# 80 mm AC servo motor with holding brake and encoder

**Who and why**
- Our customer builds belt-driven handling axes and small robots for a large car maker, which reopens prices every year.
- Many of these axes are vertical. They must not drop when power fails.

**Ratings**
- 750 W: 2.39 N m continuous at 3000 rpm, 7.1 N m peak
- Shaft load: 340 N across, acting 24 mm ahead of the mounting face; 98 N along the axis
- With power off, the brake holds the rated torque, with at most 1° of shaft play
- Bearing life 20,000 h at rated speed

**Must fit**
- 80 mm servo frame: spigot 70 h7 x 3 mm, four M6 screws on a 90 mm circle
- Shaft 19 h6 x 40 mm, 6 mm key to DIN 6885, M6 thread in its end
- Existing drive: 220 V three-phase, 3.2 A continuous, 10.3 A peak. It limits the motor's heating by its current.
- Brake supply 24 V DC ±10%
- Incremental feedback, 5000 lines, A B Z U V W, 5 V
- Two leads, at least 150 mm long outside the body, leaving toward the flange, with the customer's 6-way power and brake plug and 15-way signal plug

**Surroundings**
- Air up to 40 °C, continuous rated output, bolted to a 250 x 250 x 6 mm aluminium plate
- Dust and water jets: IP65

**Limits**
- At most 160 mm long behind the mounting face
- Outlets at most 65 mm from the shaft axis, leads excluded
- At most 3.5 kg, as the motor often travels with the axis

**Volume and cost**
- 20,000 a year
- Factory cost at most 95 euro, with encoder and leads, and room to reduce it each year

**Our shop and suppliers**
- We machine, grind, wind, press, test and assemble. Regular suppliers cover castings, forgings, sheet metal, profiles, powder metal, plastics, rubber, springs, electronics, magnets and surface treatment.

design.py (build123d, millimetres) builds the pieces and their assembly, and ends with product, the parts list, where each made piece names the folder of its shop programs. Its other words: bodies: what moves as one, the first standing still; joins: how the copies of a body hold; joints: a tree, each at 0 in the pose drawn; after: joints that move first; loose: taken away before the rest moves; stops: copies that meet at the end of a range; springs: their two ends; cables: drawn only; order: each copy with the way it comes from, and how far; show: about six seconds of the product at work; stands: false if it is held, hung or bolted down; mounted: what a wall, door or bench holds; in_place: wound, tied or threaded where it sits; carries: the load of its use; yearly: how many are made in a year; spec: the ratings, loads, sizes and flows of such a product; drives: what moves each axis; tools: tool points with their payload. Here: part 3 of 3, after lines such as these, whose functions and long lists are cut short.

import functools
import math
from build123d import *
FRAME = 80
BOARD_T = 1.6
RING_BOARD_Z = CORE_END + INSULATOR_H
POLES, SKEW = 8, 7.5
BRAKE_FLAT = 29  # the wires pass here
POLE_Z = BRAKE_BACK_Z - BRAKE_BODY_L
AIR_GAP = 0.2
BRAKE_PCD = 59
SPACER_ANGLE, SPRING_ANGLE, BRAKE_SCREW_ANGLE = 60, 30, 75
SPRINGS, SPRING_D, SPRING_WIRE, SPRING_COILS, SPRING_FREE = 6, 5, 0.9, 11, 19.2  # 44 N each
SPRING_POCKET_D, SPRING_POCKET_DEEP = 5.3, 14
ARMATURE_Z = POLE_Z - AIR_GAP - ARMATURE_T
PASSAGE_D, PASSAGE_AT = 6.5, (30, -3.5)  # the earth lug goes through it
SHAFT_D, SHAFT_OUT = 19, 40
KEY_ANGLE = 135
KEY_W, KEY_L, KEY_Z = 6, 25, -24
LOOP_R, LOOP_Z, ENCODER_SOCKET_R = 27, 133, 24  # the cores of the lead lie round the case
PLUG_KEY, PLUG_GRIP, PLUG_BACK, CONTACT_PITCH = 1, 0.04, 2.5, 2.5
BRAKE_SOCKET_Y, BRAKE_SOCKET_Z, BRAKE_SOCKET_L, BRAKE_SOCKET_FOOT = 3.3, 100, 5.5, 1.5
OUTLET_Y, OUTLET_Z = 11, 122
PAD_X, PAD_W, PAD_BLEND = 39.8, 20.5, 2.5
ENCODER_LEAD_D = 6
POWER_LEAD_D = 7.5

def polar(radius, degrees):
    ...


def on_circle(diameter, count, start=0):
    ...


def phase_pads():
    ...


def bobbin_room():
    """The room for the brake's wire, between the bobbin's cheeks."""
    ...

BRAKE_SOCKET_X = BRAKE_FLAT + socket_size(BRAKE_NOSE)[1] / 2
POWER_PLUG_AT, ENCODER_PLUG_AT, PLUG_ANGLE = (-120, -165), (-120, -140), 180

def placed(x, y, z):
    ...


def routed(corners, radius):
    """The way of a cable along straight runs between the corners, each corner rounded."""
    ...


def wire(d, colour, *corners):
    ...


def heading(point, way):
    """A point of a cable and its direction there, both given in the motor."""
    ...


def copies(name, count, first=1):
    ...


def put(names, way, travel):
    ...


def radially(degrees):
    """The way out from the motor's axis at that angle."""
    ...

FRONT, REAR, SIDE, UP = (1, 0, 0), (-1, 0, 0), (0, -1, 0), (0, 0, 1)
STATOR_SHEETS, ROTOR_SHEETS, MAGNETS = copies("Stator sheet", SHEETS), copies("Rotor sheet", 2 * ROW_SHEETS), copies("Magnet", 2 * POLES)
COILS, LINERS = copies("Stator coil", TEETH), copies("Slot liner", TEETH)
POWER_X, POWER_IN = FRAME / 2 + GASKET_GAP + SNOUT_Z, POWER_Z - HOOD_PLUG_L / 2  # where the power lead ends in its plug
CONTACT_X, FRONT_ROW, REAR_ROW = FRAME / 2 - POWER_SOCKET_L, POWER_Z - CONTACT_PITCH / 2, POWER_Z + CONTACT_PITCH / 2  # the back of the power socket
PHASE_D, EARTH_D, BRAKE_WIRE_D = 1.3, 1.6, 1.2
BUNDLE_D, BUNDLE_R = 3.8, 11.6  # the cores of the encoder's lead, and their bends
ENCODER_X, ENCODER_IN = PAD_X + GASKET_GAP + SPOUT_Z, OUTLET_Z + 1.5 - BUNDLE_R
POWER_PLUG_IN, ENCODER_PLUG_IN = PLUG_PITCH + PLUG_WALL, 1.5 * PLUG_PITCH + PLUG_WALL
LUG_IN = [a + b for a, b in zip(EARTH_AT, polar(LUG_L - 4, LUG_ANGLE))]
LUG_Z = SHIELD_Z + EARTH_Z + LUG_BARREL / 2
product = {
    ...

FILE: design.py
    "joints": [
        {"name": "shaft", "type": "hinge", "on": "frame", "moves": "rotor", "at": placed(0, 0, 0), "axis": FRONT, "after": {"brake": AIR_GAP}},
        {"name": "brake", "type": "slide", "on": "frame", "moves": "armature", "at": placed(0, 0, ARMATURE_Z), "axis": REAR, "range": [0, AIR_GAP]},
        {"name": "sleeve", "type": "slide", "on": "rotor", "moves": "sleeve", "at": placed(0, 0, -SHAFT_OUT), "axis": FRONT, "range": [0, SHAFT_OUT], "loose": True},
    ],
    "stops": [
        {"joint": "brake", "at": 0, "between": ["Armature-1", "Friction disc-1"]},
        {"joint": "brake", "at": AIR_GAP, "between": ["Armature-1", "Magnet body-1"]},
    ],
    # The springs' 264 N act on two faces at a radius of 24.1 mm: 4.5 N m at a friction of 0.35, and still 2.8 N m at 0.25 with springs 12% weak.
    # The coil opens the brake: at 125 C and 21.6 V it pulls with 380 N over the new gap, and overcomes the springs until wear has made it 0.26 mm.
    "springs": [
        {"copy": name, "from": ["frame", placed(x, y, POLE_Z + SPRING_POCKET_DEEP)], "to": ["armature", placed(x, y, POLE_Z - AIR_GAP)]}
        for name, (x, y) in zip(copies("Brake spring", SPRINGS), on_circle(BRAKE_PCD, SPRINGS, SPRING_ANGLE))],
    "drives": [
        {"joint": "shaft", "by": ["Stator coil-1", "Magnet-1"], "rated": 2.39, "peak": 7.1, "speed": 18000, "brake": True},
    ],
    "tools": [{"on": "Shaft-1", "at": placed(0, 0, KEY_Z), "payload_kg": 35}],  # the 340 N that a belt may pull across the shaft, as a mass
    # Supply, all from the drive in its own cabinet, which has the fuses, limits the current and the winding's heat, and whose stop circuit cuts the phases and the brake's 24 V:
    #   220 V three-phase, 3.2 A rated, 10.3 A peak: power plug 1 to 3, cores U V W of 0.75 mm2, hood plug, power socket, three wires of 0.5 mm2, ring board, twelve coils in star
    #   protective earth: power plug 4, green and yellow core, hood plug, power socket with a leading contact, lug on the rear shield
    #   24 V DC, 0.54 A, from the drive's brake relay with its varistor: power plug 5 and 6, two cores of 0.3 mm2, hood plug, power socket, brake plug, brake coil
    #   5 V DC, 0.2 A, from the drive's encoder input: encoder plug, screened lead, board plug, encoder; A B Z U V W come back as six pairs
    # Both leads have cross-linked jackets and cores for 125 C, and the wires inside are insulated with ETFE for 150 C.
    "cables": [
        {"d": POWER_LEAD_D, "finish": "black rubber", "through": routed([
            placed(POWER_X, 0, POWER_IN), (-58, -POWER_X, FRAME / 2), (-41, -60, 28), (-17, -112, POWER_PLUG_IN),
            (-36, POWER_PLUG_AT[1], POWER_PLUG_IN), (*POWER_PLUG_AT, POWER_PLUG_IN)], 24)},
        {"d": ENCODER_LEAD_D, "finish": "black rubber", "through": routed([
            placed(ENCODER_X, OUTLET_Y, ENCODER_IN), (-95.5, -ENCODER_X, FRAME / 2 + OUTLET_Y), (-70, -66, 52), (-49, -93, 40),
            (-46, ENCODER_PLUG_AT[1], ENCODER_PLUG_IN), (*ENCODER_PLUG_AT, ENCODER_PLUG_IN)], 19)},
        # The phase wires lie on the ring board, where silicone covers their joints
        *[wire(PHASE_D, colour, (x, y, RING_BOARD_Z + BOARD_T + PHASE_D / 2), (x, way * CONTACT_PITCH, FRONT_ROW), (CONTACT_X, way * CONTACT_PITCH, FRONT_ROW))
          for colour, (x, y), way in zip(("red", "white", "blue"), phase_pads(), (-1, 1, 0))],
        wire(EARTH_D, "yellow", (CONTACT_X, -CONTACT_PITCH, REAR_ROW), (*PASSAGE_AT, REAR_ROW), (*PASSAGE_AT, LUG_Z), (*LUG_IN, LUG_Z)),
        # The brake's wires run along its flat, and their bow lets the plug be pulled.
        *[wire(BRAKE_WIRE_D, colour, (CONTACT_X, y, REAR_ROW), (BRAKE_SOCKET_X, y, REAR_ROW), (BRAKE_SOCKET_X, bow, POLE_Z - 0.5),
               (BRAKE_SOCKET_X, bow, BRAKE_SOCKET_Z + side), (BRAKE_SOCKET_X, BRAKE_SOCKET_Y + PLUG_BACK, BRAKE_SOCKET_Z + side))
          for colour, y, bow, side in (("brown", 0, 9.7, -1), ("black", CONTACT_PITCH, 11.5, 1))],
        *[wire(0.6, "white", (BRAKE_FLAT - BRAKE_SOCKET_FOOT, 0, BRAKE_SOCKET_Z + side), (bobbin_room()[1][0], 0, BRAKE_SOCKET_Z + side)) for side in (-1, 1)],
        # The loop lies between the encoder's closed case and the cap, and lets the cap be lifted off before the plug is pulled.
        {"d": BUNDLE_D, "finish": "grey plastic", "through": [
            heading((ENCODER_X, OUTLET_Y, ENCODER_IN), (0, 0, 1)),
            heading((ENCODER_X - BUNDLE_R, OUTLET_Y, ENCODER_IN + BUNDLE_R), (-1, 0, 0)),
            heading((PAD_X - 8, OUTLET_Y, ENCODER_IN + BUNDLE_R), (-1, 0, 0)),
            heading((*polar(LOOP_R, 38), ENCODER_IN + BUNDLE_R), (*polar(1, 128), 0)),
            *[heading((*polar(LOOP_R, angle), LOOP_Z), (*polar(1, angle + 90), 0)) for angle in (130, 180)],
            heading((-PLUG_BACK, -ENCODER_SOCKET_R, LOOP_Z), (1, 0, 0))]},
    ],
    "order": [
        # The motor is built on its shaft, which stands in the nest and takes the force of each press.
        {"put": ["Shaft-1"]},
        # The sheets of rotor and stator are baked into stacks in a jig, which also sets the rotor's skew; they are listed one by one
        put("Balance ring-1", REAR, 110), *[put(sheet, REAR, 110) for sheet in ROTOR_SHEETS], put("Balance ring-2", REAR, 70),
        *[put(magnet, radially(KEY_ANGLE + k // POLES * SKEW + k * 360 / POLES), 15) for k, magnet in enumerate(MAGNETS)],
        {"put": ["Magnet wrap-1"], "in_place": "wound"}, put("Hub key-1", radially(KEY_ANGLE), 25), put("Brake hub-1", REAR, 65),
        {"group": "front end", "steps": [
            {"put": ["Front flange-1"]}, put(["Front bearing outer-1", "Front bearing inner-1"], REAR, 30), put("Bearing retainer-1", REAR, 15),
            put(copies("Retainer screw", 4), REAR, 20), put("O-ring-1", REAR, 10)]},
        # The shaft stands on the shoulder of its rear journal, and a tube presses the inner ring through the seal's empty seat; a ring backs the flange for the seal.
        put("@front end", FRONT, 75), put("Circlip-1", FRONT, 55), put("Shaft seal-1", FRONT, 50),
        # A comb holds the coils' ends upright while the pins lead the ring board over them.
        {"group": "stator", "steps": [
            {"put": STATOR_SHEETS[:1]}, *[put(sheet, REAR, 5) for sheet in STATOR_SHEETS[1:]],
            put(LINERS, REAR, 48), put("End insulator-1", FRONT, 10), put("End insulator-2", REAR, 10),
            *[{"put": [coil], "in_place": "wound"} for coil in COILS], put("Ring board-1", REAR, 10), {"put": ["Potting-1"], "in_place": "poured"}]},
        # The socket brings the earth and brake wires with it; the contacts of the phase wires are clicked into it through the open rear end.
        {"group": "housing", "steps": [{"put": ["Housing-1"]}, put("@stator", FRONT, 65), put("Power socket-1", SIDE, 15)]},
        # A guide keeps the stator's bore off the magnets while the housing is lowered over the rotor.
        put("@housing", REAR, 115),
        put(copies("Front tie washer", 4), FRONT, 15), put(copies("Front tie screw", 4), FRONT, 40),
        {"group": "coil", "steps": [{"put": ["Brake bobbin-1"]}, {"put": ["Brake coil-1"], "in_place": "wound"}]},
        {"group": "brake", "steps": [
            {"put": ["Magnet body-1"]}, put("@coil", FRONT, 15), put("Brake socket-1", SIDE, 10), put(copies("Brake spring", SPRINGS), FRONT, 20), put(copies("Brake spacer", 3), FRONT, 10),
            put("Armature-1", FRONT, 15), put("Friction disc-1", FRONT, 10), put("Counter plate-1", FRONT, 15), put(copies("Counter screw", 3), FRONT, 20)]},
        # The brake is closed on its centred disc and slid on by hand, while the shaft is turned until the teeth meet; it is plugged in before the shield covers it.
        put("@brake", REAR, 60), put("Brake plug-1", UP, 25),
        # The shaft's bare output end stands on the anvil, with the flange clear of it, and a tube presses the inner ring: no force passes through a bearing's balls.
        put(["Rear bearing outer-1", "Rear bearing inner-1"], REAR, 30),
        {"group": "rear end", "steps": [{"put": ["Rear shield-1"]}, put("Wave washer-1", FRONT, 35), put("Bearing O-ring-1", FRONT, 30), put("O-ring-2", FRONT, 20)]},
        # The shield slides over the bearing and the brake, and the earth wire is drawn through it.
        put("@rear end", REAR, 55),
        put(copies("Rear tie washer", 4), REAR, 30), put(copies("Rear tie screw", 4), REAR, 50), put(copies("Brake screw", 3), REAR, 30),
        put("Wire bush-1", REAR, 20), put("Earth lug-1", REAR, 25), put("Earth washer-1", REAR, 25), put("Earth screw-1", REAR, 30),
        {"group": "power lead", "steps": [{"put": ["Power hood-1"]}, put("Lead bush-1", FRONT, 12)]},
        put("Power gasket-1", SIDE, 20), put("Hood plug-1", SIDE, 20), put("@power lead", SIDE, 20), put("Lead clamp-1", SIDE, 15),
        put(copies("Power hood screw", 2) + copies("Snout screw", 2), SIDE, 25),
        # The encoder's tracks are turned to the poles before its screw is tightened; the tether takes up run-out and the body's growth.
        put(["Encoder-1", "Encoder quill-1"], REAR, 20), put(copies("Tether screw", 2), REAR, 30), put("Hub screw-1", REAR, 20), put("Board plug-1", radially(180), 25),
        {"group": "cap", "steps": [
            {"put": ["Encoder cap-1"]}, put("Encoder gasket-1", SIDE, 15), put("Encoder hood-1", SIDE, 10), put(copies("Encoder hood screw", 4), SIDE, 25),
            put("Gland seal-1", FRONT, 10), put("Gland nut-1", FRONT, 12)]},
        put("Cap O-ring-1", REAR, 40), put("@cap", REAR, 50), put(copies("Cap washer", 4), REAR, 35), put(copies("Cap screw", 4), REAR, 45),
        put(["Power plug-1", "Encoder plug-1"], UP, 20),
        put("Shaft key-1", radially(KEY_ANGLE), 15), put("Shaft sleeve-1", FRONT, 45),
        put("Nameplate-1", SIDE, 20), put(["Warning label-1", "Inspection dot-1", "Encoder sticker-1"], UP, 20),
    ],
    "show": [
        {"move": {"sleeve": SHAFT_OUT}, "seconds": 0.7},
        {"move": {"brake": AIR_GAP}, "seconds": 0.3},
        {"move": {"shaft": 90}, "seconds": 0.6},
        {"move": {"shaft": 180}, "seconds": 0.6},
        {"move": {"shaft": 1080}, "seconds": 2},
        {"move": {"shaft": 0}, "seconds": 1.8},
        {"move": {"brake": 0}, "seconds": 0.3},
    ],
    "carries": [{"on": ["Shaft-1"], "newtons": 340}],
    "stands": False,
    "mounted": ["Front flange-1"],
    "spec": {
        "grams": 2900,
        "volts": 220, "watts": 750, "ip": 65,
        "mates": [["Front flange-1", "PCD 90"], ["Shaft-1", "M6"]],
        "loads": [{"joint": "shaft", "newton_metres": 7.1}, {"on": "Shaft-1", "newtons": 98, "way": REAR, "at": placed(0, 0, -SHAFT_OUT)}],
    },
}
